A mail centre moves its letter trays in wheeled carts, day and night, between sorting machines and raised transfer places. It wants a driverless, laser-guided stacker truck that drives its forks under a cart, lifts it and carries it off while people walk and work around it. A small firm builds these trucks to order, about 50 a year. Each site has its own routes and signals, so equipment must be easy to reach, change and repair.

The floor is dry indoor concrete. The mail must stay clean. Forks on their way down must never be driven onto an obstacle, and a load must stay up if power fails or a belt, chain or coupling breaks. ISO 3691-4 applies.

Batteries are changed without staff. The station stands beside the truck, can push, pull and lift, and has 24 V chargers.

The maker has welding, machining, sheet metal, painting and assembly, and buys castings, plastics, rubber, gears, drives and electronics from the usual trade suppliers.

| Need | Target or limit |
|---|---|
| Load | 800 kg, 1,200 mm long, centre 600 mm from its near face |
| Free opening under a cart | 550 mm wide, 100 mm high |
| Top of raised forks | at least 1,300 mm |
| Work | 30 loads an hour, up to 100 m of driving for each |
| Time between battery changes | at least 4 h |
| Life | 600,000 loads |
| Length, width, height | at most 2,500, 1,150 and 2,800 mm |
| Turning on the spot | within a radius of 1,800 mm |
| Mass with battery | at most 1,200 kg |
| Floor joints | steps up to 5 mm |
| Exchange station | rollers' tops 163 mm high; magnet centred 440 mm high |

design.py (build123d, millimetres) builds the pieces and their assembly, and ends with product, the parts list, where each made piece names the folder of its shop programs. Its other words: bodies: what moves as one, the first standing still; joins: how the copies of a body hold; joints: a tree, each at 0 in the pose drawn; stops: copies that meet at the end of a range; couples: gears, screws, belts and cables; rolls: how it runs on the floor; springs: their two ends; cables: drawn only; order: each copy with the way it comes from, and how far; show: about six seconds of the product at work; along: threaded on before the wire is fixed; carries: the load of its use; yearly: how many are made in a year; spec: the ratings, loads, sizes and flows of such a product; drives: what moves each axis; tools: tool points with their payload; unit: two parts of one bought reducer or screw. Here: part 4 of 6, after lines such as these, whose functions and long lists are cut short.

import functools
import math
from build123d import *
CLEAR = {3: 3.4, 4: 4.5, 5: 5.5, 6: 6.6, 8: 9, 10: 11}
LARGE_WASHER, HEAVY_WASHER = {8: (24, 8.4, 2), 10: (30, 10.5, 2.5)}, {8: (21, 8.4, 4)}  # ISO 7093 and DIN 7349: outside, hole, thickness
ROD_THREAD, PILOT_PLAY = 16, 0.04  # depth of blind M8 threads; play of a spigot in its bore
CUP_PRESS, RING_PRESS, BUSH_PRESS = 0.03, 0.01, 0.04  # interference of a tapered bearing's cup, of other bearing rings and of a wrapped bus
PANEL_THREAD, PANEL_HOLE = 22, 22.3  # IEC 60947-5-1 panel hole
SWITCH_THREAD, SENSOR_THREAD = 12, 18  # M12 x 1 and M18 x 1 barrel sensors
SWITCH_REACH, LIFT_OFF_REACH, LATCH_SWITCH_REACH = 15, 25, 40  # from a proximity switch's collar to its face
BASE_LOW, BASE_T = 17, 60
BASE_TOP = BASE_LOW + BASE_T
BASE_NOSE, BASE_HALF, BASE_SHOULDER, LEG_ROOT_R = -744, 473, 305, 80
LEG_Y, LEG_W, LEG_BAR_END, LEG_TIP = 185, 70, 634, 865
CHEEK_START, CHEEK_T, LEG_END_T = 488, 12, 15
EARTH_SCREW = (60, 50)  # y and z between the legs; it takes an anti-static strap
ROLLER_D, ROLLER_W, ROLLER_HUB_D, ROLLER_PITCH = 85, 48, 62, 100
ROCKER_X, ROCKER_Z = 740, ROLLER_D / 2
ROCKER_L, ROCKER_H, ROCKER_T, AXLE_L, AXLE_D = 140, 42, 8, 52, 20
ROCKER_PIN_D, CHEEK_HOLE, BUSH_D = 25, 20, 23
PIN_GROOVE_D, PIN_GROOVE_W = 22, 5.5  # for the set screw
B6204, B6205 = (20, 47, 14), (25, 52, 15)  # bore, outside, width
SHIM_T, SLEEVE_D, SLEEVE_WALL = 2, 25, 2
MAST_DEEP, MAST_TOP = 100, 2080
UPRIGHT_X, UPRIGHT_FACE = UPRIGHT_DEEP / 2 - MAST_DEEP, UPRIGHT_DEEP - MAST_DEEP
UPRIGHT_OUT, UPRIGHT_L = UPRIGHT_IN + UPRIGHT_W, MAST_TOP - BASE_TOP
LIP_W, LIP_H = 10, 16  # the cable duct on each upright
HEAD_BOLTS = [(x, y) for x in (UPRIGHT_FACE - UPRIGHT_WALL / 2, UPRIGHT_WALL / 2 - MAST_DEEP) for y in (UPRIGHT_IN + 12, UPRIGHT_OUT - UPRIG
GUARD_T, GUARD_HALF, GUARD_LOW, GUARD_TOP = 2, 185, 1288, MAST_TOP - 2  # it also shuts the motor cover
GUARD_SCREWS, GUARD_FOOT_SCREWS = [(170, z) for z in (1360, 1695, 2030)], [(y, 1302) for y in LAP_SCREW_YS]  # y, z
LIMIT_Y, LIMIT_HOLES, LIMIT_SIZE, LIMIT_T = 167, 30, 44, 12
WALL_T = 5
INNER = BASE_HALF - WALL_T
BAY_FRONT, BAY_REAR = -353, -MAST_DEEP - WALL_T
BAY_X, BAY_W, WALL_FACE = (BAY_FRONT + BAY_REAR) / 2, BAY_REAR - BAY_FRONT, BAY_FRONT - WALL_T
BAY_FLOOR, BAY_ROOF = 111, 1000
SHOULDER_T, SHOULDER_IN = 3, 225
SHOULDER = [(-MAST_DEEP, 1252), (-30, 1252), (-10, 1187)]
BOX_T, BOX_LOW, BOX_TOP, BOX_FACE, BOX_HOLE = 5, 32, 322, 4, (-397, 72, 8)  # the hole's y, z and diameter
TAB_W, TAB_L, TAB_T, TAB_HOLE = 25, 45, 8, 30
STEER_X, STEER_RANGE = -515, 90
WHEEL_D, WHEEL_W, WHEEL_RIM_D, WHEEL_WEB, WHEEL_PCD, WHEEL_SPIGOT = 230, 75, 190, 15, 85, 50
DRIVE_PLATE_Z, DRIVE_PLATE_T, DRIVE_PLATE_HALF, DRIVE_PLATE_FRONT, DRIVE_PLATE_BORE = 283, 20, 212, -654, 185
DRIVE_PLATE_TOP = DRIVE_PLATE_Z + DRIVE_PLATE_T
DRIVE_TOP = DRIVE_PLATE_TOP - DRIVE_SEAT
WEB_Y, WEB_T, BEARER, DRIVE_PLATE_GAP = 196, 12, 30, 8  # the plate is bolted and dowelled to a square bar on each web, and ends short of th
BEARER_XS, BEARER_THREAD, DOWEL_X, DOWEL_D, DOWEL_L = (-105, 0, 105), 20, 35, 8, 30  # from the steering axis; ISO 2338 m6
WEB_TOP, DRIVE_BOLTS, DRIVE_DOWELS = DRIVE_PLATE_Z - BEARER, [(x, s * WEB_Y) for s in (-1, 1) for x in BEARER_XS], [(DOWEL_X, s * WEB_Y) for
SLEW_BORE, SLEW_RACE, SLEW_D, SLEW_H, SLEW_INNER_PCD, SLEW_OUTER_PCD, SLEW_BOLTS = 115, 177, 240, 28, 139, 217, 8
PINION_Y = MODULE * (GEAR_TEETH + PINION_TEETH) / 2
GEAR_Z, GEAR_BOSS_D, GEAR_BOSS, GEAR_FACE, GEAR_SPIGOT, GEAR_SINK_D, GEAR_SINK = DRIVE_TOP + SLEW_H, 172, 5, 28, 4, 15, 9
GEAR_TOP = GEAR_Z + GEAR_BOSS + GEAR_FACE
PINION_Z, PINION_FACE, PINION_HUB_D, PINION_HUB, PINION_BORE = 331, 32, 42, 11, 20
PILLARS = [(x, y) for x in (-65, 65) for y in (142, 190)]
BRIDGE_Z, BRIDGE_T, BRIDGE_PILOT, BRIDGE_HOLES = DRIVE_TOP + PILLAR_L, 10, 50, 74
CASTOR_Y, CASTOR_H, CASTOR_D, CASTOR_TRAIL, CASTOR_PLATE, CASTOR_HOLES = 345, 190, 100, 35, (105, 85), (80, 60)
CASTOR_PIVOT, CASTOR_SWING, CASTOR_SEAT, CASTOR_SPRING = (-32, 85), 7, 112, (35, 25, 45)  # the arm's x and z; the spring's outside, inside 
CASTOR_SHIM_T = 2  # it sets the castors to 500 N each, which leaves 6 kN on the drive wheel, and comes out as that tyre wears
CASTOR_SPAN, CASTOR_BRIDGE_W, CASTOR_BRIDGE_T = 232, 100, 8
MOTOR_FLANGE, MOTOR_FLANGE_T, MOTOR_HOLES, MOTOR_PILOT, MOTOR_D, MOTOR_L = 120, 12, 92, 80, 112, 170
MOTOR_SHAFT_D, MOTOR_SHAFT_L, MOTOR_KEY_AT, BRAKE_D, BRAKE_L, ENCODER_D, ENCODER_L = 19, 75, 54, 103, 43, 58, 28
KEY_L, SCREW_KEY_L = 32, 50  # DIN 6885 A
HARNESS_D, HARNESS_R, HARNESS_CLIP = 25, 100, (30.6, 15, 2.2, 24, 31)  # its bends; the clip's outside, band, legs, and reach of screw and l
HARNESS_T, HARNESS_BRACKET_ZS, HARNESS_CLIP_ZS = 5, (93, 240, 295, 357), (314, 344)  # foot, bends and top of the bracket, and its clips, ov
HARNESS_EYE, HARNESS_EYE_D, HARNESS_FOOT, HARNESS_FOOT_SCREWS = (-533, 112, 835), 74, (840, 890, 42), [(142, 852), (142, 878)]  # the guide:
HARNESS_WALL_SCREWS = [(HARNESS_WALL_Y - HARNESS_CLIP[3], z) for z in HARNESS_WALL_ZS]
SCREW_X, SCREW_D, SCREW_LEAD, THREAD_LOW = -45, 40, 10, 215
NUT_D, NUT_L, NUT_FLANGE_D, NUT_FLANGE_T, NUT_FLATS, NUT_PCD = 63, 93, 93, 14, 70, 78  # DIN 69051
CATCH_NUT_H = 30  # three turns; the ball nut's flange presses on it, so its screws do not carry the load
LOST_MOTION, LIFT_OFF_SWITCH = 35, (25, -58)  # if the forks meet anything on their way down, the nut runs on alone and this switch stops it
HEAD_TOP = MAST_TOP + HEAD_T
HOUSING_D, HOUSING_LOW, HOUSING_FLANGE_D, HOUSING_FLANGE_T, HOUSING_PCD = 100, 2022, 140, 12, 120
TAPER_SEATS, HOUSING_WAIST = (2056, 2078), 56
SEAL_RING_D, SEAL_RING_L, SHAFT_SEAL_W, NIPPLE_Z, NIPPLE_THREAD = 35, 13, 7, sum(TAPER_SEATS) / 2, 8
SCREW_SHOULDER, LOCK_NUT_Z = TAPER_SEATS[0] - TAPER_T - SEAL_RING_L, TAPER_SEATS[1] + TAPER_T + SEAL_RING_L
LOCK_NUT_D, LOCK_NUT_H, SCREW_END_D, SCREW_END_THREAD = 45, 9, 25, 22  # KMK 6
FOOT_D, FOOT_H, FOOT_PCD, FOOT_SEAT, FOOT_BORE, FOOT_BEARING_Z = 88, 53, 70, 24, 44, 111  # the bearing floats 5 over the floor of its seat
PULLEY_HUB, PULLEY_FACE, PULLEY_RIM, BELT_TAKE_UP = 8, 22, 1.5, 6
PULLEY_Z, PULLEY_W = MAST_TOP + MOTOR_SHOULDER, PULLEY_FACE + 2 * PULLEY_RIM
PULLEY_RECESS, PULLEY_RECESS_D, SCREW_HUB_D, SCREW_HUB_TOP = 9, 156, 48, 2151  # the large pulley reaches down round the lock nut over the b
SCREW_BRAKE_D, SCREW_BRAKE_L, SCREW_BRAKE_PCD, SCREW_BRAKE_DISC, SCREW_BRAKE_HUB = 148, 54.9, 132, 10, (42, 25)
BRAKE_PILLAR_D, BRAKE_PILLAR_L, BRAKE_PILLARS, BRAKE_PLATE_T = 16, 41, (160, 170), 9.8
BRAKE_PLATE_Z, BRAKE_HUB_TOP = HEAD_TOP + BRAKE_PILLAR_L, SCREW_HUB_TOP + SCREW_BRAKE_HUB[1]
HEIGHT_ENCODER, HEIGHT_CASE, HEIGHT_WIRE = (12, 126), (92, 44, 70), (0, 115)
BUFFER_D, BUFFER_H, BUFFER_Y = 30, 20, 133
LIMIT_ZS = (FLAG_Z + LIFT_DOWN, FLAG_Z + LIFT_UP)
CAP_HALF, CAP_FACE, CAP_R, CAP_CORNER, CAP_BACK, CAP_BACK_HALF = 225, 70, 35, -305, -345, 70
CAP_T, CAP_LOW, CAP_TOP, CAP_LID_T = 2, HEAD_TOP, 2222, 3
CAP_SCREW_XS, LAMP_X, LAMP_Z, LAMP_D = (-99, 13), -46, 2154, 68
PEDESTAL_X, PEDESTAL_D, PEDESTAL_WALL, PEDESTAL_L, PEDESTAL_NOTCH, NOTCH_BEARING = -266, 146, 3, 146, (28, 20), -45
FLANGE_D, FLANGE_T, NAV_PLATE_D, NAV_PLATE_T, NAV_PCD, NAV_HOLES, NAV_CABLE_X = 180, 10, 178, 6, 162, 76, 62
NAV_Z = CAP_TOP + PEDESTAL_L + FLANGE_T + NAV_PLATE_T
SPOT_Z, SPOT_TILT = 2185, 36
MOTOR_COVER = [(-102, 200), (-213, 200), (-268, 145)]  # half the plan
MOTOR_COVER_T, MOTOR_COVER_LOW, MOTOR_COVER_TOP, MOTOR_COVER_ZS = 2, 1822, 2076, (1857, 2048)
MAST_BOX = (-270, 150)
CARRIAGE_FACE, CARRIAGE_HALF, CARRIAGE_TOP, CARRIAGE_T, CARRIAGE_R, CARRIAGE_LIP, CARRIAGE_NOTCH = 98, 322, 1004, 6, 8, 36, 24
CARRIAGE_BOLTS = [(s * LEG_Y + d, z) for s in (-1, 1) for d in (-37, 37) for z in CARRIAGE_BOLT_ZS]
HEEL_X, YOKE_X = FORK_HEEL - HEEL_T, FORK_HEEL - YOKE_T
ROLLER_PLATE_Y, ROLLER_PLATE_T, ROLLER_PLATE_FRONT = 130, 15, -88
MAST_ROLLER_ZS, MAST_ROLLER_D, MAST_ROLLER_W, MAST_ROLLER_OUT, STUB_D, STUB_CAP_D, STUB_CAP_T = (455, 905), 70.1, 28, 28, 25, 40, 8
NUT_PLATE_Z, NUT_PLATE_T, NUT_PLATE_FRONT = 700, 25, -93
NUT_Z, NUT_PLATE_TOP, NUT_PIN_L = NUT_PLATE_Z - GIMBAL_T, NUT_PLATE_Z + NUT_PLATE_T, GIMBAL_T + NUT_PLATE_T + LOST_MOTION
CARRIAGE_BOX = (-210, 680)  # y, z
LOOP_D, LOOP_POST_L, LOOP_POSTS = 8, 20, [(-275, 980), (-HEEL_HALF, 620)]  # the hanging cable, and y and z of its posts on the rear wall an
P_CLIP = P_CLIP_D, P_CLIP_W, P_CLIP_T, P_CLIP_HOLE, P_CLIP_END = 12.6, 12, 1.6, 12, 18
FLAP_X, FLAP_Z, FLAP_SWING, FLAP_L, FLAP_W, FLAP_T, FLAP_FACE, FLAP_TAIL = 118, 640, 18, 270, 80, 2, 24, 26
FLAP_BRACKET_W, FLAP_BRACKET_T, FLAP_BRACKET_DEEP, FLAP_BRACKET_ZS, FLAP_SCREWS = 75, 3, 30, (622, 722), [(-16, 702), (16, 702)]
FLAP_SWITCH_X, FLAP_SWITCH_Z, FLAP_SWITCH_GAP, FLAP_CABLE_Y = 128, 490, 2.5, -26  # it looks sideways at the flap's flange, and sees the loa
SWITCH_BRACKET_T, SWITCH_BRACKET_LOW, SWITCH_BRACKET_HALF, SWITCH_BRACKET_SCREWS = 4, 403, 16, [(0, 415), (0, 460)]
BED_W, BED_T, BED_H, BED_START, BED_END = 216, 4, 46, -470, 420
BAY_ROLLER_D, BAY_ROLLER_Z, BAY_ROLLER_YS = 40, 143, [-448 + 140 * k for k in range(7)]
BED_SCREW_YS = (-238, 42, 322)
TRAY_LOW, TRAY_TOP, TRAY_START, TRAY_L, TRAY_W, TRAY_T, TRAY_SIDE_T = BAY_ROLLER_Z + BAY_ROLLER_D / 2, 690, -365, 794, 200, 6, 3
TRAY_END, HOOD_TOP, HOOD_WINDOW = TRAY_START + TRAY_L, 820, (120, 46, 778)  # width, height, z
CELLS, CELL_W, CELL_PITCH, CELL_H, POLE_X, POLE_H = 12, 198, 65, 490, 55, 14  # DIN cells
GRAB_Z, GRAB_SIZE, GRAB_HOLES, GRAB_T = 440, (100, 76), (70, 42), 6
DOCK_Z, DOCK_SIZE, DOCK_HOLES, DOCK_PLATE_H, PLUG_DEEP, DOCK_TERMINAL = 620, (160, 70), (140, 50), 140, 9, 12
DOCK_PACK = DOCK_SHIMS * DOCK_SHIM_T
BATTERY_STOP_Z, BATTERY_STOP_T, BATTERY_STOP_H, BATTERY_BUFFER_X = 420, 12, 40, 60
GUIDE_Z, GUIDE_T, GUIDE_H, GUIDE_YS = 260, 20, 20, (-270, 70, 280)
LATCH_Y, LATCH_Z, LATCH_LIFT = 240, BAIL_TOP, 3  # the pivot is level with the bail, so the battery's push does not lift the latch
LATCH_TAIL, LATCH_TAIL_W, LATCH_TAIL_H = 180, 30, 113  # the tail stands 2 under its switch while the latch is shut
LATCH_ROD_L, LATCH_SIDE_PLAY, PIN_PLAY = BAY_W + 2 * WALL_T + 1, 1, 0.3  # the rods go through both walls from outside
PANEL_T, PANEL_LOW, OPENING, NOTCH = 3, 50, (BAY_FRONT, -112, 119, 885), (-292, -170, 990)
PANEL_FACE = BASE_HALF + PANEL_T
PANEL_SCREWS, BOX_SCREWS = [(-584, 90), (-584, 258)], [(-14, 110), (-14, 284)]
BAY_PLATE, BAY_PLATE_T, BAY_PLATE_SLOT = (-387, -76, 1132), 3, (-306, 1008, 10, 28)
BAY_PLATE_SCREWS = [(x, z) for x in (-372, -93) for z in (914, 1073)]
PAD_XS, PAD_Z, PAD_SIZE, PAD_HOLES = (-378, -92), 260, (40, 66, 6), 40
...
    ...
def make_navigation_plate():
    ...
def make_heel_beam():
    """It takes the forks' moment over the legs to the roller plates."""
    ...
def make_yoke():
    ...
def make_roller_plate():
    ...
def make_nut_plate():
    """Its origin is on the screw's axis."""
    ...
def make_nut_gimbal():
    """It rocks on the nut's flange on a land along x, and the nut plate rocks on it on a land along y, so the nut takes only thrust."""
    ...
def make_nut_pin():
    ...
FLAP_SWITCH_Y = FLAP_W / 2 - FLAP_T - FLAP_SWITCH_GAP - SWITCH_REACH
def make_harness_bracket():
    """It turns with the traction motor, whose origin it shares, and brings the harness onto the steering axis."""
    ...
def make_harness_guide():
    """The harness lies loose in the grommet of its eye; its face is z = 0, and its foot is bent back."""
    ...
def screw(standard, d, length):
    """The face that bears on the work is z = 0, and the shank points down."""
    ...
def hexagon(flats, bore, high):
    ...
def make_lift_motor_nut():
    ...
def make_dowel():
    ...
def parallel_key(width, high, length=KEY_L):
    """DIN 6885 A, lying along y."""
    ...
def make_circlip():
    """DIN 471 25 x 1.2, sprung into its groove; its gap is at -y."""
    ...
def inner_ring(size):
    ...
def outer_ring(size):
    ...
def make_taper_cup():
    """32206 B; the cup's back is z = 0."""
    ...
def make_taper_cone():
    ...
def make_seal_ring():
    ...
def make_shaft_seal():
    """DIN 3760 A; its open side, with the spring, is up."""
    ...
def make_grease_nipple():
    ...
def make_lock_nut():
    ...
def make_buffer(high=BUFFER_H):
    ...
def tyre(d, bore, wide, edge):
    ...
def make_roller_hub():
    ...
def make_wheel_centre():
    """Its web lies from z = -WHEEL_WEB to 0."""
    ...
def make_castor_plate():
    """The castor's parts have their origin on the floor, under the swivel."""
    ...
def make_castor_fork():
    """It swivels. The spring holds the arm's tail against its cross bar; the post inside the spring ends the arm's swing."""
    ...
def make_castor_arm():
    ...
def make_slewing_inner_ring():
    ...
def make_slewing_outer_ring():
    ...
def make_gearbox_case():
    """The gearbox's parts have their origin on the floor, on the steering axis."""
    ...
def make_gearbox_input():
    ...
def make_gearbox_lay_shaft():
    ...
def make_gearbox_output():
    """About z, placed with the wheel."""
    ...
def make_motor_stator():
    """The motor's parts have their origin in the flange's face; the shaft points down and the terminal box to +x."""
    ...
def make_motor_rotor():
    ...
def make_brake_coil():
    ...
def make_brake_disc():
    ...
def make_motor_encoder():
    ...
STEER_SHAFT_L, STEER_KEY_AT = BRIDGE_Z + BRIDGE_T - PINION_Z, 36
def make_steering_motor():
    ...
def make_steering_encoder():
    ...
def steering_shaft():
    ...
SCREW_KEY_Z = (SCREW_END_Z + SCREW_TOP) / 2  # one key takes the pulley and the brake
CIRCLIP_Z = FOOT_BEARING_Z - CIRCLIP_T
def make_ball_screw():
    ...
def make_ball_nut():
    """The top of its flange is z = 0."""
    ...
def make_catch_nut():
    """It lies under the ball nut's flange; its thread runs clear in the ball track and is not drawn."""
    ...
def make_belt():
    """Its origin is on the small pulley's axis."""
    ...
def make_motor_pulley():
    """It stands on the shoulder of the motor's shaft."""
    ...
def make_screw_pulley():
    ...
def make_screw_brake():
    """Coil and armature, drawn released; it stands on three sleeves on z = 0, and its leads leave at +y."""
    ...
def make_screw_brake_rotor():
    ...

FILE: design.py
def make_centring_pin():
    with BuildPart() as pin:
        add(turned([(0, -TRAY_T), (3, -TRAY_T), (3, 0), (7, 0), (7, 12), (4, 18), (0, 18)]))
    return pin.part


def make_charge_socket():
    with BuildPart() as socket:
        with BuildSketch():
            RectangleRounded(22, 44, 6)
        extrude(amount=24)
        post(6, -TRAY_T, 0)
        drill([at(0, -8, 24)], 12, 14)
    return socket.part


def device(case):
    """A case on two feet, with its back on z = 0."""
    wide, high, deep = case
    with BuildPart() as box:
        with BuildSketch():
            RectangleRounded(wide, high, 4)
            cut_circles(case_holes(case), CLEAR[5])
        extrude(amount=CASE_FOOT_T)
        with BuildSketch(Plane.XY.offset(CASE_FOOT_T)):
            RectangleRounded(wide - 2 * CASE_FOOT_W, high, 4)
        extrude(amount=deep - CASE_FOOT_T)
        chamfer(box.edges().group_by(Axis.Z)[-1], 2)
    return box.part


STUD_D, STUD_H = 12, 16


def controller_studs(case):
    """B+, B-, U, V and W."""
    return [(k * (case[0] - 2 * CASE_FOOT_W - 24) / 4, 16 - case[1] / 2) for k in range(-2, 3)]


CONTACTOR_STUDS, FUSE_STUDS = [(-14, -20), (14, -20)], [(0, 40), (0, -40)]


def power_device(case, studs, socket_w):
    with BuildPart() as box:
        add(device(case))
        for x, y in studs:
            post(STUD_D, case[2], case[2] + STUD_H, x, y)
        block(-socket_w / 2, socket_w / 2, case[1] / 2 - 24, case[1] / 2 - 4, case[2], case[2] + 12)  # keyed signal socket
    return box.part


def make_fuse():
    with BuildPart() as fuse:
        add(device(FUSE_CASE))
        for x, y in FUSE_STUDS:
            post(STUD_D, FUSE_CASE[2], FUSE_CASE[2] + STUD_H, x, y)
        block(-11, 11, -28, 28, FUSE_CASE[2], FUSE_CASE[2] + 12)
    return fuse.part


def roof_device(case, ports):
    """Its sockets stand in a row on its top."""
    with BuildPart() as box:
        add(device(case))
        for k in range(ports):
            post(14, case[2], case[2] + PORT_H, (k - (ports - 1) / 2) * PORT_PITCH)
    return box.part


def make_junction_box():
    with BuildPart() as box:
        add(device(JUNCTION_CASE))
        for x, y in JUNCTION_PORTS:
            post(12, JUNCTION_CASE[2], JUNCTION_CASE[2] + PORT_H, x, y)
    return box.part


def make_din_rail():
    """EN 60715, 35 x 7.5, along x."""
    with BuildPart() as rail:
        with BuildSketch(Plane.YZ):
            half = [(13.5, 0), (13.5, 6.5), (17.5, 6.5), (17.5, 7.5), (12.5, 7.5), (12.5, 1)]
            add(outline(half + [(-y, z) for y, z in reversed(half)]))
        extrude(amount=DIN_L / 2, both=True)
        drill([at(y - RAIL_Y, 0, 1) for y, z in DIN_HOLES], CLEAR[5], 1)
    return rail.part


SAFETY_CASE, CONVERTER_CASE, TERMINALS_CASE = (135, 100, 110), (70, 120, 110), (60, 60, 50)


def rail_device(case, modules):
    """It clips over the lips of the rail; its modules have terminals above and below."""
    wide, high, deep = case
    with BuildPart() as box:
        block(-wide / 2, wide / 2, -high / 2, high / 2, 4, deep)
        chamfer(box.edges().filter_by(Axis.X).group_by(Axis.Z)[-1], 10)
        block(-wide / 2, wide / 2, -15.5, 15.5, 4, 6.5, Mode.SUBTRACT)
        block(-wide / 2, wide / 2, -17.5, 17.5, 6.5, 7.5, Mode.SUBTRACT)
        for k in range(1, modules):
            x = wide * (k / modules - 0.5)
            block(x - 0.5, x + 0.5, -high / 2, high / 2, deep - 12, deep, Mode.SUBTRACT)
    return box.part


def standoff(d, flats, length):
    """Its stud is d + 2 long and its thread d + 4 deep."""
    with BuildPart() as piece:
        with BuildSketch():
            RegularPolygon(flats / 2, 6, major_radius=False)
        extrude(amount=length)
        post(d, -d - 2, 0)
        drill([at(0, 0, length)], d, d + 4)
    return piece.part


def cable_clip(bore, sizes, hole):
    """A rubber-lined P-clip, drawn shut about its screw; the cable runs along y on its -x side."""
    d, wide, legs, reach, end = sizes
    with BuildPart() as clip:
        with BuildSketch(Plane.XZ):
            with Locations((-reach, 0)):
                Rectangle(end, legs, align=Align.MIN)
                with Locations((0, d / 2 + 0.2)):
                    Circle(d / 2)
                    Circle(bore / 2, mode=Mode.SUBTRACT)
        extrude(amount=wide / 2, both=True)
        drill([at(0, 0, legs)], hole, legs)
    return clip.part


def make_screen():
    with BuildPart() as screen:
        with BuildSketch():
            RectangleRounded(*SCREEN_SIZE, 8)
            cut_circles(grid(*SCREEN_HOLES), CLEAR[4])
        extrude(amount=6)
        block(-106, 106, -72, 72, 5, 6, Mode.SUBTRACT)
        with BuildSketch():
            RectangleRounded(SCREEN_CUT[0] - 2, SCREEN_CUT[1] - 2, 4)
        extrude(amount=-40)
    return screen.part


def panel_device(profile, behind):
    """A round head on z = 0, with an M22 neck and its terminals behind the panel."""
    with BuildPart() as head:
        add(turned([(0, 0), *profile]))
        post(PANEL_THREAD, -14, 0)
        post(PANEL_THREAD - 2, -behind, -14)
    return head.part


def make_stop_body():
    return panel_device([(14.5, 0), (14.5, 11, 1), (9, 11), (9, 22), (0, 22)], 47)


def make_stop_head():
    with BuildPart() as head:
        add(turned([(0, 22), (13, 22), (20, 29), (20, 39, 4), (0, 39)]))
    return head.part


def make_status_lamp():
    return panel_device([(LAMP_D / 2, 0), (LAMP_D / 2, 8, 1), (LAMP_D / 2 - 3, 8), (LAMP_D / 2 - 3, 14, 5), (0, 14)], 22)


def make_reset_button():
    return panel_device([(14.5, 0), (14.5, 10, 1), (11, 10), (11, 12), (0, 12)], 40)


def make_pendant_socket():
    return panel_device([(15, 0), (15, 4), (12, 4), (12, 16), (9, 16), (9, 6), (0, 6)], 24)


def make_key_switch():
    with BuildPart() as switch:
        add(panel_device([(15, 0), (15, 9, 1), (9.5, 9), (9.5, 12), (0, 12)], 45))
        block(-1.2, 1.2, -9, 9, 12, 36)  # the key
    return switch.part


ISOLATOR_STUDS, ISOLATOR_TERMINALS = [(s * 13, -8) for s in SIDES], [(s * 7, 14) for s in SIDES]
ISOLATOR_SPINDLE = [(0, ISOLATOR_T), (5, ISOLATOR_T), (5, -10), (9, -10), (9, -20), (0, -20)]


def make_isolator():
    """Its flange lies on z = 0; behind are the studs of its main pole and the terminals of its second one."""
    with BuildPart() as isolator:
        with BuildSketch():
            RectangleRounded(ISOLATOR_SIZE, ISOLATOR_SIZE, 6)
            cut_circles(grid(ISOLATOR_HOLES, ISOLATOR_HOLES), CLEAR[5])
        extrude(amount=ISOLATOR_T)
        post(ISOLATOR_D, -ISOLATOR_DEEP, 0)
        add(turned(ISOLATOR_SPINDLE), mode=Mode.SUBTRACT)
        for d, points in ((STUD_D, ISOLATOR_STUDS), (8, ISOLATOR_TERMINALS)):
            for x, y in points:
                post(d, -ISOLATOR_DEEP - STUD_H, -ISOLATOR_DEEP, x, y)
    return isolator.part


def make_isolator_knob():
    with BuildPart() as knob:
        add(turned(ISOLATOR_SPINDLE))
        post(ISOLATOR_D, ISOLATOR_T, ISOLATOR_T + 6)
        with BuildSketch(Plane.XY.offset(ISOLATOR_T + 6)):
            SlotOverall(ISOLATOR_D - 2, 14, rotation=90)
        extrude(amount=16)
        drill([at(7, 12, ISOLATOR_T + 14, REAR)], 8, 14)  # for a padlock
    return knob.part


def make_sounder():
    return panel_device([(27, 0), (27, 50, 4), (22, 50), (8, 32), (0, 32)], 22)


def make_marker():
    with BuildPart() as marker:
        for z, a, b in ((0, 34, 16), (5, 31, 14), (9, 20, 8)):
            with BuildSketch(Plane.XY.offset(z)):
                Ellipse(a, b)
        loft()
        post(PANEL_THREAD, -14, 0)
    return marker.part


SPOT_FACE = Pos(0, 13, 110) * Rot(90 - SPOT_TILT, 0, 0)


def make_spot_lamp():
    with BuildPart() as lamp:
        add(panel_device([(18, 0), (18, 6), (9, 6), (9, 40), (0, 40)], 22))
        block(-9, 9, 0, 50, 26, 44)
        with Locations(SPOT_FACE):
            add(turned([(0, 0), (50, 0), (50, -22), (34, -76, 12), (0, -76)]))
    return lamp.part


def make_spot_lens():
    with BuildPart() as lens:
        with Locations(SPOT_FACE):
            add(turned([(0, 0), (50, 0), (50, 8, 3), (0, 10)]))
    return lens.part


def make_aerial():
    with BuildPart() as aerial:
        post(SWITCH_THREAD, -12, 0)
        post(18, 0, 14)
        with Locations(at(0, 0, 12, Rot(0, 9, 0))):
            Cone(6.5, 4, 195, align=ON_BASE)
    return aerial.part


def barrel_switch(reach):
    """An M12 proximity switch whose collar bears on z = 0 and whose face is reach below it."""
    with BuildPart() as switch:
        add(hexagon(17, SWITCH_THREAD, 4))
        post(SWITCH_THREAD, -reach, 24)
    return switch.part


def make_tip_sensor():
    with BuildPart() as sensor:
        add(turned([(0, 0), (21, 0), (21, 8), (16, 17), (8, 21), (0, 22)]))
        post(SENSOR_THREAD, -40, 0)
    return sensor.part


def make_limit_switch():
    with BuildPart() as switch:
        with BuildSketch():
            RectangleRounded(LIMIT_SIZE / 2, LIMIT_SIZE, 4)
            cut_circles([(0, s * LIMIT_HOLES / 2) for s in SIDES], CLEAR[4])
        extrude(amount=LIMIT_T)
    return switch.part


def make_safety_scanner():
    with BuildPart() as scanner:
        with BuildSketch():
            RectangleRounded(SCANNER_SIZE, SCANNER_SIZE, 10)
        extrude(amount=86)
        add(turned([(0, SCANNER_H - 12), (SCANNER_SIZE / 2, SCANNER_H - 12), (SCANNER_SIZE / 2, SCANNER_H, 5), (0, SCANNER_H)]))
        post(30, 86, SCANNER_H - 12)
        drill([at(x, y, 0, DOWN) for x, y in grid(SCANNER_HOLES, SCANNER_HOLES)], 5, 10)
    return scanner.part


def make_scanner_window():
    with BuildPart() as window:
        add(turned([(15, 86), (42, 86), (SCANNER_SIZE / 2 - 1, SCANNER_H - 12), (15, SCANNER_H - 12)]))
    return window.part


NAV_SIZE = 106


def make_navigation_base():
    with BuildPart() as base:
        with BuildSketch():
            RectangleRounded(NAV_SIZE, NAV_SIZE, 14)
        extrude(amount=14)
        add(turned([(0, 44), (NAV_SIZE / 2 + 3, 44), (NAV_SIZE / 2, 62), (40, 72), (0, 72)]))
        post(80, 14, 44)
        drill([at(x, y, 0, DOWN) for x, y in grid(NAV_HOLES, NAV_HOLES)], 5, 10)
    return base.part


def make_navigation_case():
    with BuildPart() as case:
        with BuildSketch(Plane.XY.offset(14)):
            RectangleRounded(NAV_SIZE, NAV_SIZE, 14)
            Circle(40, mode=Mode.SUBTRACT)
        extrude(amount=30)
        with Locations(*[at(NAV_SIZE / 2, s * 12, 34, REAR) for s in SIDES]):
            Cylinder(7, 18, align=ON_BASE)
    return case.part


def make_navigation_window():
    with BuildPart() as window:
        add(turned([(0, 72), (37, 72), (33, 126, 5), (0, 126)]))
    return window.part


# ---------------------------------------------------------------- where the pieces sit
LEGS = [s * LEG_Y for s in SIDES]
LEG_SIDES = [(y, s) for y in LEGS for s in SIDES]
ROLLERS = [(ROCKER_X + s * ROLLER_PITCH / 2, y) for y in LEGS for s in SIDES]
ROLLER_SIDES = [(x, y, s) for x, y in ROLLERS for s in SIDES]
ROLLER_PLACES = [at(x, y, ROCKER_Z, NEAR) for x, y in ROLLERS]
ROLLER_BEARING_PLACES = [at(x, y + s * ROLLER_SLEEVE_L / 2, ROCKER_Z, OUTWARD[s]) for x, y, s in ROLLER_SIDES]
ROCKER_PLACES = [at(ROCKER_X, y + s * AXLE_L / 2, ROCKER_Z, OUTWARD[s]) for y, s in LEG_SIDES]
DRIVE, WHEEL_PLACE = at(STEER_X, 0, 0), at(STEER_X, 0, WHEEL_D / 2, NEAR)
CASTOR_PLACES = [at(STEER_X, s * CASTOR_Y, 0) for s in SIDES]
BRIDGE_TOP = BRIDGE_Z + BRIDGE_T
STEER_UNIT_PLACES = [at(STEER_X, s * PINION_Y, BRIDGE_TOP) for s in SIDES]
PINION_PLACES = [at(STEER_X, s * PINION_Y, PINION_Z, Rot(0, 0, 90)) for s in SIDES]
STEER_SHAFT_PLACES = [place * Rot(0, 0, 90) for place in STEER_UNIT_PLACES]
ROTOR_PLACES = [at(STEER_X, 0, GEAR_TOP), at(LIFT_MOTOR_X, 0, MAST_TOP, DOWN)]  # traction, lift
STATOR_PLACES = [place * Rot(0, 0, turn) for place, turn in zip(ROTOR_PLACES, (180, 90))]
ENCODER_PLACES = [place * Rot(0, 0, turn) for place, turn in zip(ROTOR_PLACES, (-90, 90))]
HARNESS_PLACES = [STATOR_PLACES[0] * place for place in HARNESS_CLIP_PLACES] + [at(WALL_FACE, y, z, FRONT) for y, z in HARNESS_WALL_SCREWS]
KEY_PLACES = ([place * at(MOTOR_SHAFT_D / 2 - 3.5, 0, -MOTOR_KEY_AT, REAR) for place in ROTOR_PLACES]
              + [place * at(PINION_BORE / 2 - 3.5, 0, -STEER_KEY_AT, REAR) for place in STEER_SHAFT_PLACES])
LIFT_MOTOR_BOLTS = grid(MOTOR_HOLES, MOTOR_HOLES, LIFT_MOTOR_X)
TAPER_PLACES = [at(SCREW_X, 0, TAPER_SEATS[0], DOWN), at(SCREW_X, 0, TAPER_SEATS[1])]
SEAL_RING_PLACES = [at(SCREW_X, 0, z) for z in (SCREW_SHOULDER, LOCK_NUT_Z - SEAL_RING_L)]
SHAFT_SEAL_PLACES = [at(SCREW_X, 0, z) for z in (HOUSING_LOW + 1, HEAD_TOP + HOUSING_FLANGE_T - 1 - SHAFT_SEAL_W)]  # the lower keeps grease in, the upper belt dust out
BELT_Z, SCREW_BRAKE_PLACE, HEIGHT_PLACE = PULLEY_Z + PULLEY_W / 2, at(SCREW_X, 0, BRAKE_PLATE_Z + BRAKE_PLATE_T), at(*HEIGHT_ENCODER, HEAD_TOP)
NUT_PLACE, LIFT_OFF_PLACE = at(SCREW_X, 0, NUT_Z), at(SCREW_X, 0, NUT_PLATE_TOP) * Pos(LIFT_OFF_SWITCH)
BUFFER_PLACES = [at(SCREW_X, s * BUFFER_Y, z, way) for z, way in ((BASE_TOP, UP), (MAST_TOP, DOWN)) for s in SIDES]
BATTERY_BUFFER_PLACES = [at(BAY_X + s * BATTERY_BUFFER_X, INNER - BATTERY_STOP_T, BATTERY_STOP_Z, NEAR) for s in SIDES]
FLAP_SWITCH_PLACE, ISOLATOR_PLACE = at(FLAP_SWITCH_X, FLAP_SWITCH_Y, FLAP_SWITCH_Z, NEAR), at(ISOLATOR[0], BASE_HALF, ISOLATOR[1], FAR)
MAST_ROLLERS = [(s, z) for s in SIDES for z in MAST_ROLLER_ZS]
STUB_PLACES = [at(UPRIGHT_X, s * ROLLER_PLATE_Y, z, OUTWARD[s]) for s, z in MAST_ROLLERS]
FLAP_PLACE, SPRING_PLACE = at(FLAP_X, 0, FLAP_Z), at(FLAP_X, 0, FLAP_Z, Rot(-90, 0, 0))
CELL_YS, CELL_Z = [TRAY_START + TRAY_L / 2 + (k - (CELLS - 1) / 2) * CELL_PITCH for k in range(CELLS)], TRAY_LOW + TRAY_T
POLE_TOP, ROOF_TOP, SHOULDER_TOP = CELL_Z + CELL_H + POLE_H, BAY_ROOF + WALL_T, SHOULDER[0][1]
PLUG_PLACE, SOCKET_PLACE = at(BAY_X, TRAY_END, DOCK_Z, FAR), at(BAY_X, INNER - WALL_T - DOCK_PACK, DOCK_Z, NEAR)

TAB_PLACES = ([at(-MAST_DEEP, s * (MOTOR_COVER[0][1] - MOTOR_COVER_T - TAB_T), z, OUTWARD[s] * Rot(0, 0, -s * 90)) for s in SIDES for z in MOTOR_COVER_ZS]
              + [at(COVER_FRONT + COVER_T + TAB_T, s * COVER_TAB_Y, DRIVE_PLATE_TOP, FRONT) for s in SIDES]
              + [at(WALL_FACE, s * COVER_TAB_Y, COVER_TOP - COVER_T - TAB_T, Rot(0, 0, 90)) for s in SIDES]
              + [at(x, s * (CAP_HALF - CAP_T - TAB_T), HEAD_TOP, OUTWARD[s]) for s in SIDES for x in CAP_SCREW_XS])
STOP_PLACES = [*[at(STOP_X, s * STOP_Y, SHOULDER_TOP) for s in SIDES], FRONT_BUTTON_PLACES[1]]
LAMP_PLACES = [at(LAMP_X, s * CAP_HALF, LAMP_Z, OUTWARD[s]) for s in SIDES]
MARKER_PLACES = [at(MARKER_X, s * PANEL_FACE, MARKER_Z, OUTWARD[s]) for s in SIDES]
SPOT_PLACE, SOUNDER_PLACE = at(CAP_BACK, 0, SPOT_Z, FRONT), at(-MAST_DEEP, *SOUNDER, REAR)
PANEL_NUT_PLACES = [place * at(0, 0, -wall, DOWN) for places, wall in (
    (STOP_PLACES[:2], SHOULDER_T), (FRONT_BUTTON_PLACES, COVER_T), ([*LAMP_PLACES, SPOT_PLACE], CAP_T), (MARKER_PLACES, PANEL_T), ([SOUNDER_PLACE], WALL_T), ([KEY_SWITCH_PLACE], COVER_T)) for place in places]
SCANNER_PLACES = [at(FRONT_SCANNER_X, 0, FRONT_SCANNER_Z, DOWN), at(*REAR_SCANNER, DOWN)]
NAV_PLACE = at(PEDESTAL_X, 0, NAV_Z)
JUNCTION_PLACES = [at(*MAST_BOX, HEAD_TOP), at(YOKE_X, *CARRIAGE_BOX, FRONT)]
SWITCH_PLACES, LATCH_SWITCH_PLACE = spread(DRIVE, both_sides([STEER_SWITCH])[::-1], BRIDGE_TOP), at(BAY_X, LATCH_Y + LATCH_TAIL, ROOF_TOP)
LOOP_PLACES = [at(-MAST_DEEP, *LOOP_POSTS[0], REAR), at(YOKE_X, *LOOP_POSTS[1], FRONT * Rot(0, 0, 180))]
AERIAL_PLACES = [at(STOP_X, s * AERIAL_Y, SHOULDER_TOP) for s in SIDES]
LINK_PLACES = [at(BAY_X + (-1) ** k * POLE_X, y + CELL_PITCH / 2, POLE_TOP) for k, y in enumerate(CELL_YS[:-1])]
CELL_FUSE_PLACE = LINK_PLACES.pop(CELLS // 2 - 1)
SIDE_SEAL_Y, CREST_SEAL_Y = BASE_HALF + SEAL_SQUEEZE, WING_RIM - CHEEK_SHEET + SEAL_SQUEEZE  # outer faces; the foam is drawn into what squeezes it
CROSS_RIB_PLACES = [*[at(COVER_FRONT, 0, z, Rot(0, 0, -90)) for z in CROSS_RIB_ZS],
                    Plane((COVER[4][0], 0, COVER[4][1]), (0, -1, 0), (TAIL_SLOPE.X, 0, TAIL_SLOPE.Y)).location * Pos(0, 0, CROSS_RIB_ALONG_TAIL)]
BOARD_PLACE = at(DEVICE_X - BOARD_STAND, BOARD_Y, LOGIC_Z, FRONT)


def on_plate(y, z):
    return at(DEVICE_X, y, z, FRONT)


WASHER_T = LARGE_WASHER[8][2]
CAP, BUTTON, FLANGED, SUNK, GRUB = "ISO4762", "ISO7380", "flanged", "ISO10642", "ISO4026"
SCREWS = {  # standard, diameter, length, places; all go in with medium thread locker
    "Axle screw": (CAP, 8, 20, [at(x, y + s * (AXLE_L / 2 + ROCKER_T), ROCKER_Z, OUTWARD[s]) for x, y, s in ROLLER_SIDES]),
    "Pin set screw": (GRUB, 5, 20, [at(ROCKER_X, y + s * (LEG_W + CHEEK_T) / 2, ROCKER_Z + PIN_GROOVE_D / 2 + 20) for y, s in LEG_SIDES]),
    "Earth screw": (CAP, 8, 16, [at(0, *EARTH_SCREW, REAR)]),
    "Castor screw": (CAP, 8, 20, [p for place in CASTOR_PLACES for p in spread(place, grid(*CASTOR_HOLES), CASTOR_H + CASTOR_SHIM_T + CASTOR_BRIDGE_T)]),
    "Drive plate screw": (CAP, 10, 35, spread(DRIVE, DRIVE_BOLTS, DRIVE_PLATE_TOP)),
    "Slewing screw": (CAP, 8, 30, spread(DRIVE, ring_of(SLEW_OUTER_PCD, SLEW_BOLTS, 22.5), GEAR_Z - GEAR_SINK)),
    "Wheel screw": (CAP, 10, 30, spread(WHEEL_PLACE, ring_of(WHEEL_PCD, 5))),
    "Gear screw": (CAP, 8, 70, spread(DRIVE, ring_of(SLEW_INNER_PCD, SLEW_BOLTS, 22.5), GEAR_TOP - GEAR_SINK)),
    "Steering dog": (CAP, 8, 12, spread(DRIVE, DOGS, GEAR_TOP)),
    "Traction motor screw": (CAP, 8, 25, spread(DRIVE, grid(MOTOR_HOLES, MOTOR_HOLES), GEAR_TOP + MOTOR_FLANGE_T)),
    "Harness bracket screw": (CAP, 6, 12, [STATOR_PLACES[0] * place * Pos(0, 0, HARNESS_T) for place in TERMINAL_BOX_PLACES]),
    "Harness guide screw": (CAP, 5, 12, [at(DEVICE_X - HARNESS_T, y, z, FRONT) for y, z in HARNESS_FOOT_SCREWS]),
    "Harness clip screw": (BUTTON, 6, 8, [place * Pos(0, 0, HARNESS_CLIP[2]) for place in HARNESS_PLACES]),
    "Steering flange screw": (CAP, 6, 20, [p for place in STEER_UNIT_PLACES for p in spread(place, grid(BRIDGE_HOLES, BRIDGE_HOLES), 10)]),
    "Steering stop screw": (CAP, 10, 10, spread(at(STEER_X, 0, BRIDGE_Z, DOWN), both_sides([STEER_STOP]))),
    "Pillar screw": (CAP, 8, 100, spread(DRIVE, both_sides(PILLARS), BRIDGE_TOP + HEAVY_WASHER[8][2])),
    "Pinion screw": (CAP, 8, 16, [place * at(0, 0, -WASHER_T, DOWN) for place in PINION_PLACES]),
    "Hub set screw": (GRUB, 6, 10, [at(LIFT_MOTOR_X, MOTOR_SHAFT_D / 2 + 10, PULLEY_Z + PULLEY_W + PULLEY_HUB / 2, FAR)]),
    "Brake plate screw": (CAP, 8, 65, spread(SCREW_BRAKE_PLACE, grid(*BRAKE_PILLARS))),
    "Brake screw": (CAP, 6, 65, spread(SCREW_BRAKE_PLACE, BRAKE_SCREWS, SCREW_BRAKE_L)),
    "Brake hub screw": (CAP, 10, 20, [at(SCREW_X, 0, BRAKE_HUB_TOP + LARGE_WASHER[10][2])]),
    "Height encoder screw": (CAP, 5, 12, spread(HEIGHT_PLACE, case_holes(HEIGHT_CASE), CASE_FOOT_T)),
    "Wire screw": (CAP, 5, 12, [at(*HEIGHT_WIRE, NUT_PLATE_TOP)]),
    "Foot screw": (CAP, 6, 65, spread(at(SCREW_X, 0, BASE_TOP), ring_of(FOOT_PCD, 4, 45), FOOT_H)),
    "Housing screw": (CAP, 8, 30, spread(at(SCREW_X, 0, HEAD_TOP), ring_of(HOUSING_PCD, 6), HOUSING_FLANGE_T)),
    "Lift motor screw": (CAP, 8, 45, [at(x, y, MAST_TOP - MOTOR_FLANGE_T, DOWN) for x, y in LIFT_MOTOR_BOLTS]),
    "Head screw": (CAP, 8, 35, spread(UP, both_sides(HEAD_BOLTS), HEAD_TOP)),
    "Stub screw": (CAP, 10, 30, [place * at(0, 0, -STUB_CAP_T, DOWN) for place in STUB_PLACES]),
    "Ball nut screw": (CAP, 8, 55, [NUT_PLACE * at(x, y, -NUT_FLANGE_T - CATCH_NUT_H, DOWN) for x, y in NUT_PINS]),
    "Nut pin screw": (CAP, 8, 16, spread(NUT_PLACE, NUT_PINS, NUT_PIN_L + WASHER_T)),
    "Carriage screw": (CAP, 10, 16, spread(REAR, CARRIAGE_BOLTS, CARRIAGE_FACE)),
    "Bracket screw": (BUTTON, 6, 10, spread(REAR, FLAP_SCREWS, CARRIAGE_FACE + FLAP_BRACKET_T)),
    "Switch bracket screw": (BUTTON, 5, 8, spread(REAR, SWITCH_BRACKET_SCREWS, CARRIAGE_FACE + SWITCH_BRACKET_T)),
    "Junction box screw": (CAP, 5, 10, [p for place in JUNCTION_PLACES for p in spread(place, case_holes(JUNCTION_CASE), CASE_FOOT_T)]),
    "Cable clip screw": (BUTTON, 5, 8, [place * Pos(0, 0, LOOP_POST_L + P_CLIP_T) for place in LOOP_PLACES]),
    "Limit switch screw": (CAP, 4, 20, [at(UPRIGHT_FACE + LIMIT_T, LIMIT_Y, z + s * LIMIT_HOLES / 2, REAR) for z in LIMIT_ZS for s in SIDES]),
    "Guard screw": (BUTTON, 5, 8, [*[at(-MAST_DEEP - GUARD_T, s * y, z, FRONT) for y, z in GUARD_SCREWS for s in SIDES], *[at(BAY_REAR - GUARD_T, y, z, FRONT) for y, z in GUARD_FOOT_SCREWS]]),
    "Motor cover screw": (BUTTON, 6, 10, [place * Pos(0, TAB_HOLE, TAB_T + MOTOR_COVER_T) for place in TAB_PLACES[:4]]),
    "Cap screw": (BUTTON, 6, 10, [place * Pos(0, TAB_HOLE, TAB_T + CAP_T) for place in TAB_PLACES[8:]]),
    "Navigation screw": (CAP, 5, 12, spread(NAV_PLACE * DOWN, grid(NAV_HOLES, NAV_HOLES), NAV_PLATE_T)),
    "Navigation plate screw": (CAP, 6, 16, spread(NAV_PLACE, ring_of(NAV_PCD, 3, 60))),
    "Bay roller screw": (BUTTON, 8, 16, [at(BAY_X + s * BED_W / 2, y, BAY_ROLLER_Z, way) for s, way in zip(SIDES, (FRONT, REAR)) for y in BAY_ROLLER_YS]),
    "Bed screw": (BUTTON, 5, 10, [at(BAY_X, y, BAY_FLOOR + BED_T) for y in BED_SCREW_YS]),
    "Guide screw": (BUTTON, 6, 20, [at(x, y, GUIDE_Z, way) for x, way in ((WALL_FACE, FRONT), (-MAST_DEEP, REAR)) for y in GUIDE_YS]),
    "Latch rod screw": (BUTTON, 8, 16, [at(BAY_X + s * (LATCH_ROD_L / 2 + WASHER_T), y, z, way) for s, way in zip(SIDES, (FRONT, REAR)) for y, z in LATCH_RODS]),
    "Dock socket screw": (BUTTON, 5, 16, spread(SOCKET_PLACE * DOWN, grid(*DOCK_HOLES), DOCK_PACK + WALL_T)),
    "Dock plug screw": (CAP, 5, 12, spread(PLUG_PLACE, grid(*DOCK_HOLES), 6)),
    "Grab plate screw": (CAP, 6, 12, spread(at(BAY_X, TRAY_START, GRAB_Z, NEAR), grid(*GRAB_HOLES), GRAB_T)),
    "Device screw": (CAP, 5, 10, [at(DEVICE_X - CASE_FOOT_T, y, z, FRONT) for y, z in POWER_HOLES]),
    "DIN rail screw": (BUTTON, 5, 8, [at(DEVICE_X - 1, y, z, FRONT) for y, z in DIN_HOLES]),
    "Board screw": (CAP, 3, 6, spread(BOARD_PLACE, grid(*BOARD_HOLES), BOARD_T)),
    "Device plate screw": (CAP, 5, 14, [on_plate(y, z) for y, z in DEVICE_SCREWS]),
    "Roof screw": (CAP, 5, 10, spread(at(BAY_X, 0, ROOF_TOP), ROOF_HOLES, CASE_FOOT_T)),
    "Front scanner screw": (CAP, 5, 12, spread(SCANNER_PLACES[0] * DOWN, grid(SCANNER_HOLES, SCANNER_HOLES), WALL_T)),
    "Rear scanner screw": (CAP, 5, 12, spread(SCANNER_PLACES[1] * DOWN, grid(SCANNER_HOLES, SCANNER_HOLES), WALL_T)),
    "Brow screw": (BUTTON, 6, 20, [at(SKIRT_FACE - BROW_T, s * WEB_Y, z, FRONT) for s in SIDES for z in BROW_ZS]),
    "Isolator screw": (BUTTON, 5, 10, spread(ISOLATOR_PLACE, grid(ISOLATOR_HOLES, ISOLATOR_HOLES), ISOLATOR_T)),
    "Plinth screw": (BUTTON, 6, 12, spread(UP, PLINTH_SCREWS, PLINTH_TOP)),
    "Skirt screw": (BUTTON, 6, 12, [at(SKIRT_FACE, s * WEB_Y, SKIRT_Z, FRONT) for s in SIDES]),
    "Wing screw": (SUNK, 4, 10, [at(x, s * BASE_HALF, z, OUTWARD[s]) for s in SIDES for x, z in WING_SCREWS]),
    "Screen screw": (BUTTON, 4, 12, spread(SCREEN_PLACE, grid(*SCREEN_HOLES), 6)),
    "Centre cover screw": (BUTTON, 6, 10, COVER_SCREW_PLACES),
    "Cover tail screw": (BUTTON, 5, 8, [at(BAY_REAR - COVER_T, y, z, FRONT) for y, z in COVER_TAIL_SCREWS]),
    "Panel screw": (FLANGED, 5, 8, [*spread(NEAR, PANEL_SCREWS + BOX_SCREWS, PANEL_FACE), *[at(x, PANEL_FACE, z, FAR) for x, z in PANEL_SCREWS + BAY_PLATE_SCREWS]]),
    "Bay plate screw": (FLANGED, 5, 12, spread(NEAR, BAY_PLATE_SCREWS, PANEL_FACE + BAY_PLATE_T)),
    "Pad screw": (SUNK, 5, 14, spread(NEAR, [(x, PAD_Z + s * PAD_HOLES / 2) for x in PAD_XS for s in SIDES], PANEL_FACE + PAD_SIZE[2])),
    "Rail screw": (BUTTON, 6, 16, [*[at(x, s * RAIL_FACE, BUMPER_Z, OUTWARD[s]) for s in SIDES for x in SIDE_RAIL_XS], *[at(BASE_NOSE - RAIL_T, y, BUMPER_Z, FRONT) for y in FRONT_RAIL_YS]]),
}


def placed(piece, places):
    return [place * piece for place in places]


def screws(name):
    return placed(screw(*SCREWS[name][:3]), SCREWS[name][3])


def washers(name, sizes=LARGE_WASHER):
    """A washer under the head of each of these screws."""
    _, d, _, places = SCREWS[name]
    return placed(tube(*sizes[d]), [place * Pos(0, 0, -sizes[d][2]) for place in places])


if __name__ == "__main__":
    assembly = Compound(children=[
        at(0, 0, BASE_LOW) * make_base_frame(),  # Base frame-1
        *placed(make_roller_cheek(), [at(ROCKER_X, y + s * (LEG_W + CHEEK_T) / 2 + CHEEK_T / 2, ROCKER_Z, NEAR) for y, s in LEG_SIDES]),  # Roller cheek
        *placed(make_leg_end(), [at(LEG_TIP - LEG_END_T, y, BASE_LOW, REAR) for y in LEGS]),  # Leg end
        at(-STAY_T / 2, BASE_SHOULDER, BUMPER_Z, FAR) * make_rail_stay(),  # Rail stay-1
        at(UPRIGHT_X, -UPRIGHT_OUT, BASE_TOP) * make_near_upright(),  # Near upright-1
        at(UPRIGHT_X, UPRIGHT_OUT, BASE_TOP) * make_far_upright(),  # Far upright-1
        *placed(make_duct_lip(), [at(x, y, BASE_TOP) for y, x in grid(2 * UPRIGHT_OUT + LIP_H, MAST_DEEP - LIP_W, 0, -MAST_DEEP / 2)]),  # Duct lip
        at(BAY_REAR, 0, 0, REAR) * make_rear_wall(),  # Rear wall-1
        at(WALL_FACE, 0, 0, REAR) * make_front_wall(),  # Front wall-1
        at(0, -INNER, 0, NEAR) * make_near_frame(),  # Near frame-1
        at(0, BASE_HALF, 0, NEAR) * make_far_frame(),  # Far frame-1
        at(BAY_X, 0, BAY_FLOOR - WALL_T) * make_bay_floor(),  # Bay floor-1
        at(BAY_X, 0, BAY_ROOF) * make_bay_roof(),  # Bay roof-1
        at(BAY_X, INNER, DOCK_Z, NEAR) * make_dock_plate(),  # Dock plate-1
        at(BAY_X, INNER, BATTERY_STOP_Z, NEAR) * make_battery_stop(),  # Battery stop-1
        *placed(make_drive_web(), [at(0, s * WEB_Y + WEB_T / 2, 0, NEAR) for s in SIDES]),  # Drive web
        *placed(make_drive_bearer(), [at(STEER_X, s * WEB_Y, DRIVE_PLATE_Z) for s in SIDES]),  # Drive bearer
        *placed(make_castor_bridge(), [place * Pos(0, 0, BASE_TOP) for place in CASTOR_PLACES]),  # Castor bridge
        at(0, -SHOULDER_IN, SHOULDER_TOP) * make_near_shoulder(),  # Near shoulder-1
        at(0, SHOULDER_IN, SHOULDER_TOP) * make_far_shoulder(),  # Far shoulder-1
        at(0, -BASE_HALF, BOX_LOW) * make_corner_box(),  # Corner box-1
        at(*REAR_SCANNER) * make_scanner_shelf(),  # Scanner shelf-1
        *placed(make_tab(), TAB_PLACES),  # Tab

        *placed(make_rocker(), ROCKER_PLACES),  # Rocker
        *placed(tube(BUSH_D + BUSH_PRESS, AXLE_D, ROCKER_T), ROCKER_PLACES),  # Rocker bush
        *placed(make_rocker_pin(), [at(ROCKER_X, y + s * (LEG_W / 2 + CHEEK_T), ROCKER_Z, OUTWARD[-s]) for y, s in LEG_SIDES]),  # Rocker pin
        *placed(make_roller_axle(), ROLLER_PLACES),  # Roller axle
        *placed(make_roller_sleeve(), [place * Pos(0, 0, -ROLLER_SLEEVE_L / 2) for place in ROLLER_PLACES]),  # Roller sleeve
        *placed(make_roller_hub(), ROLLER_PLACES),  # Roller hub
        *placed(tyre(ROLLER_D, ROLLER_HUB_D, ROLLER_W, 5), ROLLER_PLACES),  # Roller tyre
        *placed(inner_ring(B6204), ROLLER_BEARING_PLACES),  # Roller inner ring
        *placed(outer_ring(B6204), ROLLER_BEARING_PLACES),  # Roller outer ring
        *placed(tube(28, AXLE_D, SHIM_T), [place * Pos(0, 0, B6204[2]) for place in ROLLER_BEARING_PLACES]),  # Roller shim
        *screws("Axle screw"),  # Axle screw
        *screws("Pin set screw"),  # Pin set screw
        *screws("Earth screw"),  # Earth screw
        *placed(make_castor_plate(), CASTOR_PLACES),  # Castor plate
        *placed(make_castor_fork(), CASTOR_PLACES),  # Castor fork
        *placed(make_castor_arm(), CASTOR_PLACES),  # Castor arm
        *placed(tube(*CASTOR_SPRING), [place * Pos(CASTOR_TRAIL, 0, CASTOR_SEAT) for place in CASTOR_PLACES]),  # Castor spring
        *placed(tyre(CASTOR_D, 15.1, 41.6, 6), [place * at(CASTOR_TRAIL, 0, CASTOR_D / 2, NEAR) for place in CASTOR_PLACES]),  # Castor wheel
        *placed(make_castor_shim(), [place * Pos(0, 0, CASTOR_H) for place in CASTOR_PLACES]),  # Castor shim
        *screws("Castor screw"),  # Castor screw

        at(STEER_X, 0, DRIVE_PLATE_Z) * make_drive_plate(),  # Drive plate-1
        *placed(make_dowel(), spread(DRIVE, DRIVE_DOWELS, DRIVE_PLATE_Z - DOWEL_L / 2)),  # Drive plate dowel
        *screws("Drive plate screw"),  # Drive plate screw
        at(STEER_X, 0, DRIVE_TOP) * make_slewing_outer_ring(),  # Slewing outer ring-1
        at(STEER_X, 0, DRIVE_TOP) * make_slewing_inner_ring(),  # Slewing inner ring-1
        DRIVE * make_gearbox_case(),  # Gearbox case-1
        DRIVE * make_gearbox_input(),  # Gearbox input-1
        DRIVE * make_gearbox_lay_shaft(),  # Gearbox lay shaft-1
        WHEEL_PLACE * make_gearbox_output(),  # Gearbox output-1

        WHEEL_PLACE * make_wheel_centre(),  # Wheel centre-1
        WHEEL_PLACE * tyre(WHEEL_D, WHEEL_RIM_D, WHEEL_W, 6),  # Wheel tyre-1
        at(STEER_X, 0, GEAR_Z) * make_steering_gear(),  # Steering gear-1
        *placed(make_motor_stator(), STATOR_PLACES),  # Motor stator
        *placed(make_motor_rotor(), ROTOR_PLACES),  # Motor rotor
        *placed(make_brake_coil(), STATOR_PLACES),  # Brake coil
        *placed(make_brake_disc(), ROTOR_PLACES),  # Brake disc
        *placed(make_motor_encoder(), ENCODER_PLACES),  # Motor encoder
        *placed(parallel_key(6, 6), KEY_PLACES),  # Key
        STATOR_PLACES[0] * make_harness_bracket(),  # Harness bracket-1
        at(0, HARNESS_EYE[1], 0, NEAR) * make_harness_guide(),  # Harness guide-1
        *placed(cable_clip(HARNESS_D, HARNESS_CLIP, 6.4), HARNESS_PLACES),  # Harness clip
        *placed(make_pillar(), spread(DRIVE, both_sides(PILLARS), DRIVE_TOP)),  # Pillar
        *placed(make_steering_bridge(), [at(STEER_X, 0, BRIDGE_TOP, DOWN), at(STEER_X, 0, BRIDGE_Z)]),  # Steering bridge
        STEER_UNIT_PLACES[0] * make_steering_motor(),  # Steering motor-1
        STEER_SHAFT_PLACES[0] * steering_shaft(),  # Steering motor shaft-1
        STEER_UNIT_PLACES[1] * make_steering_encoder(),  # Steering encoder-1
        STEER_SHAFT_PLACES[1] * steering_shaft(),  # Steering encoder shaft-1
        *placed(make_pinion(), PINION_PLACES),  # Pinion
        *placed(barrel_switch(SWITCH_REACH), SWITCH_PLACES),  # Proximity switch
        *screws("Slewing screw"),  # Slewing screw
        *screws("Wheel screw"),  # Wheel screw
        *screws("Gear screw"),  # Gear screw
        *screws("Steering dog"),  # Steering dog
        *screws("Traction motor screw"),  # Traction motor screw
        *screws("Harness bracket screw"),  # Harness bracket screw
        *screws("Harness guide screw"),  # Harness guide screw
        *screws("Harness clip screw"),  # Harness clip screw
        *screws("Steering flange screw"),  # Steering flange screw
        *screws("Steering stop screw"),  # Steering stop screw
        *screws("Pillar screw"),  # Pillar screw
        *washers("Pillar screw", HEAVY_WASHER),  # Pillar washer
        *screws("Pinion screw"),  # Pinion screw
        *washers("Pinion screw"),  # Pinion washer

        at(SCREW_X, 0, 0) * make_ball_screw(),  # Ball screw-1
        NUT_PLACE * make_ball_nut(),  # Ball nut-1
        NUT_PLACE * Pos(0, 0, -NUT_FLANGE_T - CATCH_NUT_H) * make_catch_nut(),  # Catch nut-1
        NUT_PLACE * make_nut_gimbal(),  # Nut gimbal-1
        *placed(make_nut_pin(), spread(NUT_PLACE, NUT_PINS, NUT_PIN_L / 2)),  # Nut pin
        at(SCREW_X, 0, BASE_TOP) * make_screw_foot(),  # Screw foot-1
        at(SCREW_X, 0, FOOT_BEARING_Z) * inner_ring(B6205),  # Foot inner ring-1
        at(SCREW_X, 0, FOOT_BEARING_Z) * outer_ring(B6205),  # Foot outer ring-1
        at(SCREW_X, 0, CIRCLIP_Z) * make_circlip(),  # Foot circlip-1
        *placed(make_buffer(), BUFFER_PLACES),  # Buffer
        at(0, 0, MAST_TOP) * make_head_plate(),  # Head plate-1
        at(SCREW_X, 0, HEAD_TOP) * make_bearing_housing(),  # Bearing housing-1
        *placed(make_taper_cup(), TAPER_PLACES),  # Taper cup
        *placed(make_taper_cone(), TAPER_PLACES),  # Taper cone
        *placed(make_seal_ring(), SEAL_RING_PLACES),  # Seal ring
        *placed(make_shaft_seal(), SHAFT_SEAL_PLACES),  # Shaft seal
        at(SCREW_X + (HOUSING_D - PILOT_PLAY) / 2, 0, NIPPLE_Z, REAR) * make_grease_nipple(),  # Grease nipple-1
        at(SCREW_X, 0, LOCK_NUT_Z) * make_lock_nut(),  # Lock nut-1
        at(SCREW_X + SCREW_END_D / 2 - 4, 0, SCREW_KEY_Z, REAR) * parallel_key(8, 7, SCREW_KEY_L),  # Screw key-1
        at(SCREW_X, 0, PULLEY_Z) * make_screw_pulley(),  # Screw pulley-1
        at(LIFT_MOTOR_X, 0, PULLEY_Z) * make_motor_pulley(),  # Motor pulley-1
        at(LIFT_MOTOR_X, 0, BELT_Z) * make_belt(),  # Belt-1
        *placed(make_brake_pillar(), spread(at(SCREW_X, 0, HEAD_TOP), grid(*BRAKE_PILLARS))),  # Brake pillar
        at(SCREW_X, 0, BRAKE_PLATE_Z) * make_brake_plate(),  # Brake plate-1
        SCREW_BRAKE_PLACE * make_screw_brake(),  # Screw brake-1
        at(SCREW_X, 0, SCREW_HUB_TOP) * make_screw_brake_rotor(),  # Screw brake rotor-1
        HEIGHT_PLACE * roof_device(HEIGHT_CASE, 1),  # Height encoder-1
        *placed(tube(16, 8.4, 1.6), spread(UP, LIFT_MOTOR_BOLTS, HEAD_TOP)),  # Lift motor washer
        *placed(make_lift_motor_nut(), spread(UP, LIFT_MOTOR_BOLTS, HEAD_TOP + 1.6)),  # Lift motor nut
        *placed(make_limit_switch(), [at(UPRIGHT_FACE, LIMIT_Y, z, REAR) for z in LIMIT_ZS]),  # Limit switch
        *placed(make_mast_strip(), [at(-MAST_DEEP / 2, s * (UPRIGHT_OUT + LIP_H), 0, OUTWARD[s]) for s in SIDES]),  # Mast strip
        at(-MAST_DEEP, 0, 0) * make_mast_guard(),  # Mast guard-1
        at(0, 0, MOTOR_COVER_LOW) * make_motor_cover(),  # Motor cover-1
        at(0, 0, MOTOR_COVER_LOW - MOTOR_COVER_T) * make_motor_cover_floor(),  # Motor cover floor-1
        at(0, 0, CAP_LOW) * make_cap_band(),  # Cap band-1
        at(0, 0, CAP_LOW) * make_cap_back(),  # Cap back-1
        at(0, 0, CAP_TOP - CAP_LID_T) * make_cap_lid(),  # Cap lid-1
        at(PEDESTAL_X, 0, CAP_TOP, Rot(0, 0, NOTCH_BEARING)) * make_pedestal(),  # Pedestal-1
        at(PEDESTAL_X, 0, CAP_TOP + PEDESTAL_L) * make_pedestal_flange(),  # Pedestal flange-1
        at(PEDESTAL_X, 0, NAV_Z - NAV_PLATE_T) * make_navigation_plate(),  # Navigation plate-1
        NAV_PLACE * make_navigation_base(),  # Navigation base-1
        NAV_PLACE * make_navigation_case(),  # Navigation case-1
        NAV_PLACE * make_navigation_window(),  # Navigation window-1
        *placed(make_status_lamp(), LAMP_PLACES),  # Status lamp
        SPOT_PLACE * make_spot_lamp(),  # Spot lamp-1
        SPOT_PLACE * make_spot_lens(),  # Spot lens-1
        *placed(make_junction_box(), JUNCTION_PLACES),  # Junction box
        *screws("Foot screw"),  # Foot screw
        *screws("Housing screw"),  # Housing screw
        *screws("Hub set screw"),  # Hub set screw
        *screws("Brake plate screw"),  # Brake plate screw
        *screws("Brake screw"),  # Brake screw
        *screws("Brake hub screw"),  # Brake hub screw
        *washers("Brake hub screw"),  # Brake hub washer
        *screws("Height encoder screw"),  # Height encoder screw
        *screws("Lift motor screw"),  # Lift motor screw
        *screws("Head screw"),  # Head screw
        *screws("Limit switch screw"),  # Limit switch screw
        *screws("Guard screw"),  # Guard screw
        *screws("Motor cover screw"),  # Motor cover screw
        *screws("Cap screw"),  # Cap screw
        *screws("Navigation screw"),  # Navigation screw
        *screws("Navigation plate screw"),  # Navigation plate screw
        *screws("Junction box screw"),  # Junction box screw

        at(HEEL_X, 0, 0, REAR) * make_heel_beam(),  # Heel beam-1
        at(YOKE_X, 0, 0, REAR) * make_yoke(),  # Yoke-1
        *placed(make_roller_plate(), [at(0, y, 0, NEAR) for y in (-ROLLER_PLATE_Y, ROLLER_PLATE_Y + ROLLER_PLATE_T)]),  # Roller plate
        at(SCREW_X, 0, NUT_PLATE_Z) * make_nut_plate(),  # Nut plate-1
        LIFT_OFF_PLACE * barrel_switch(LIFT_OFF_REACH),  # Lift-off switch-1
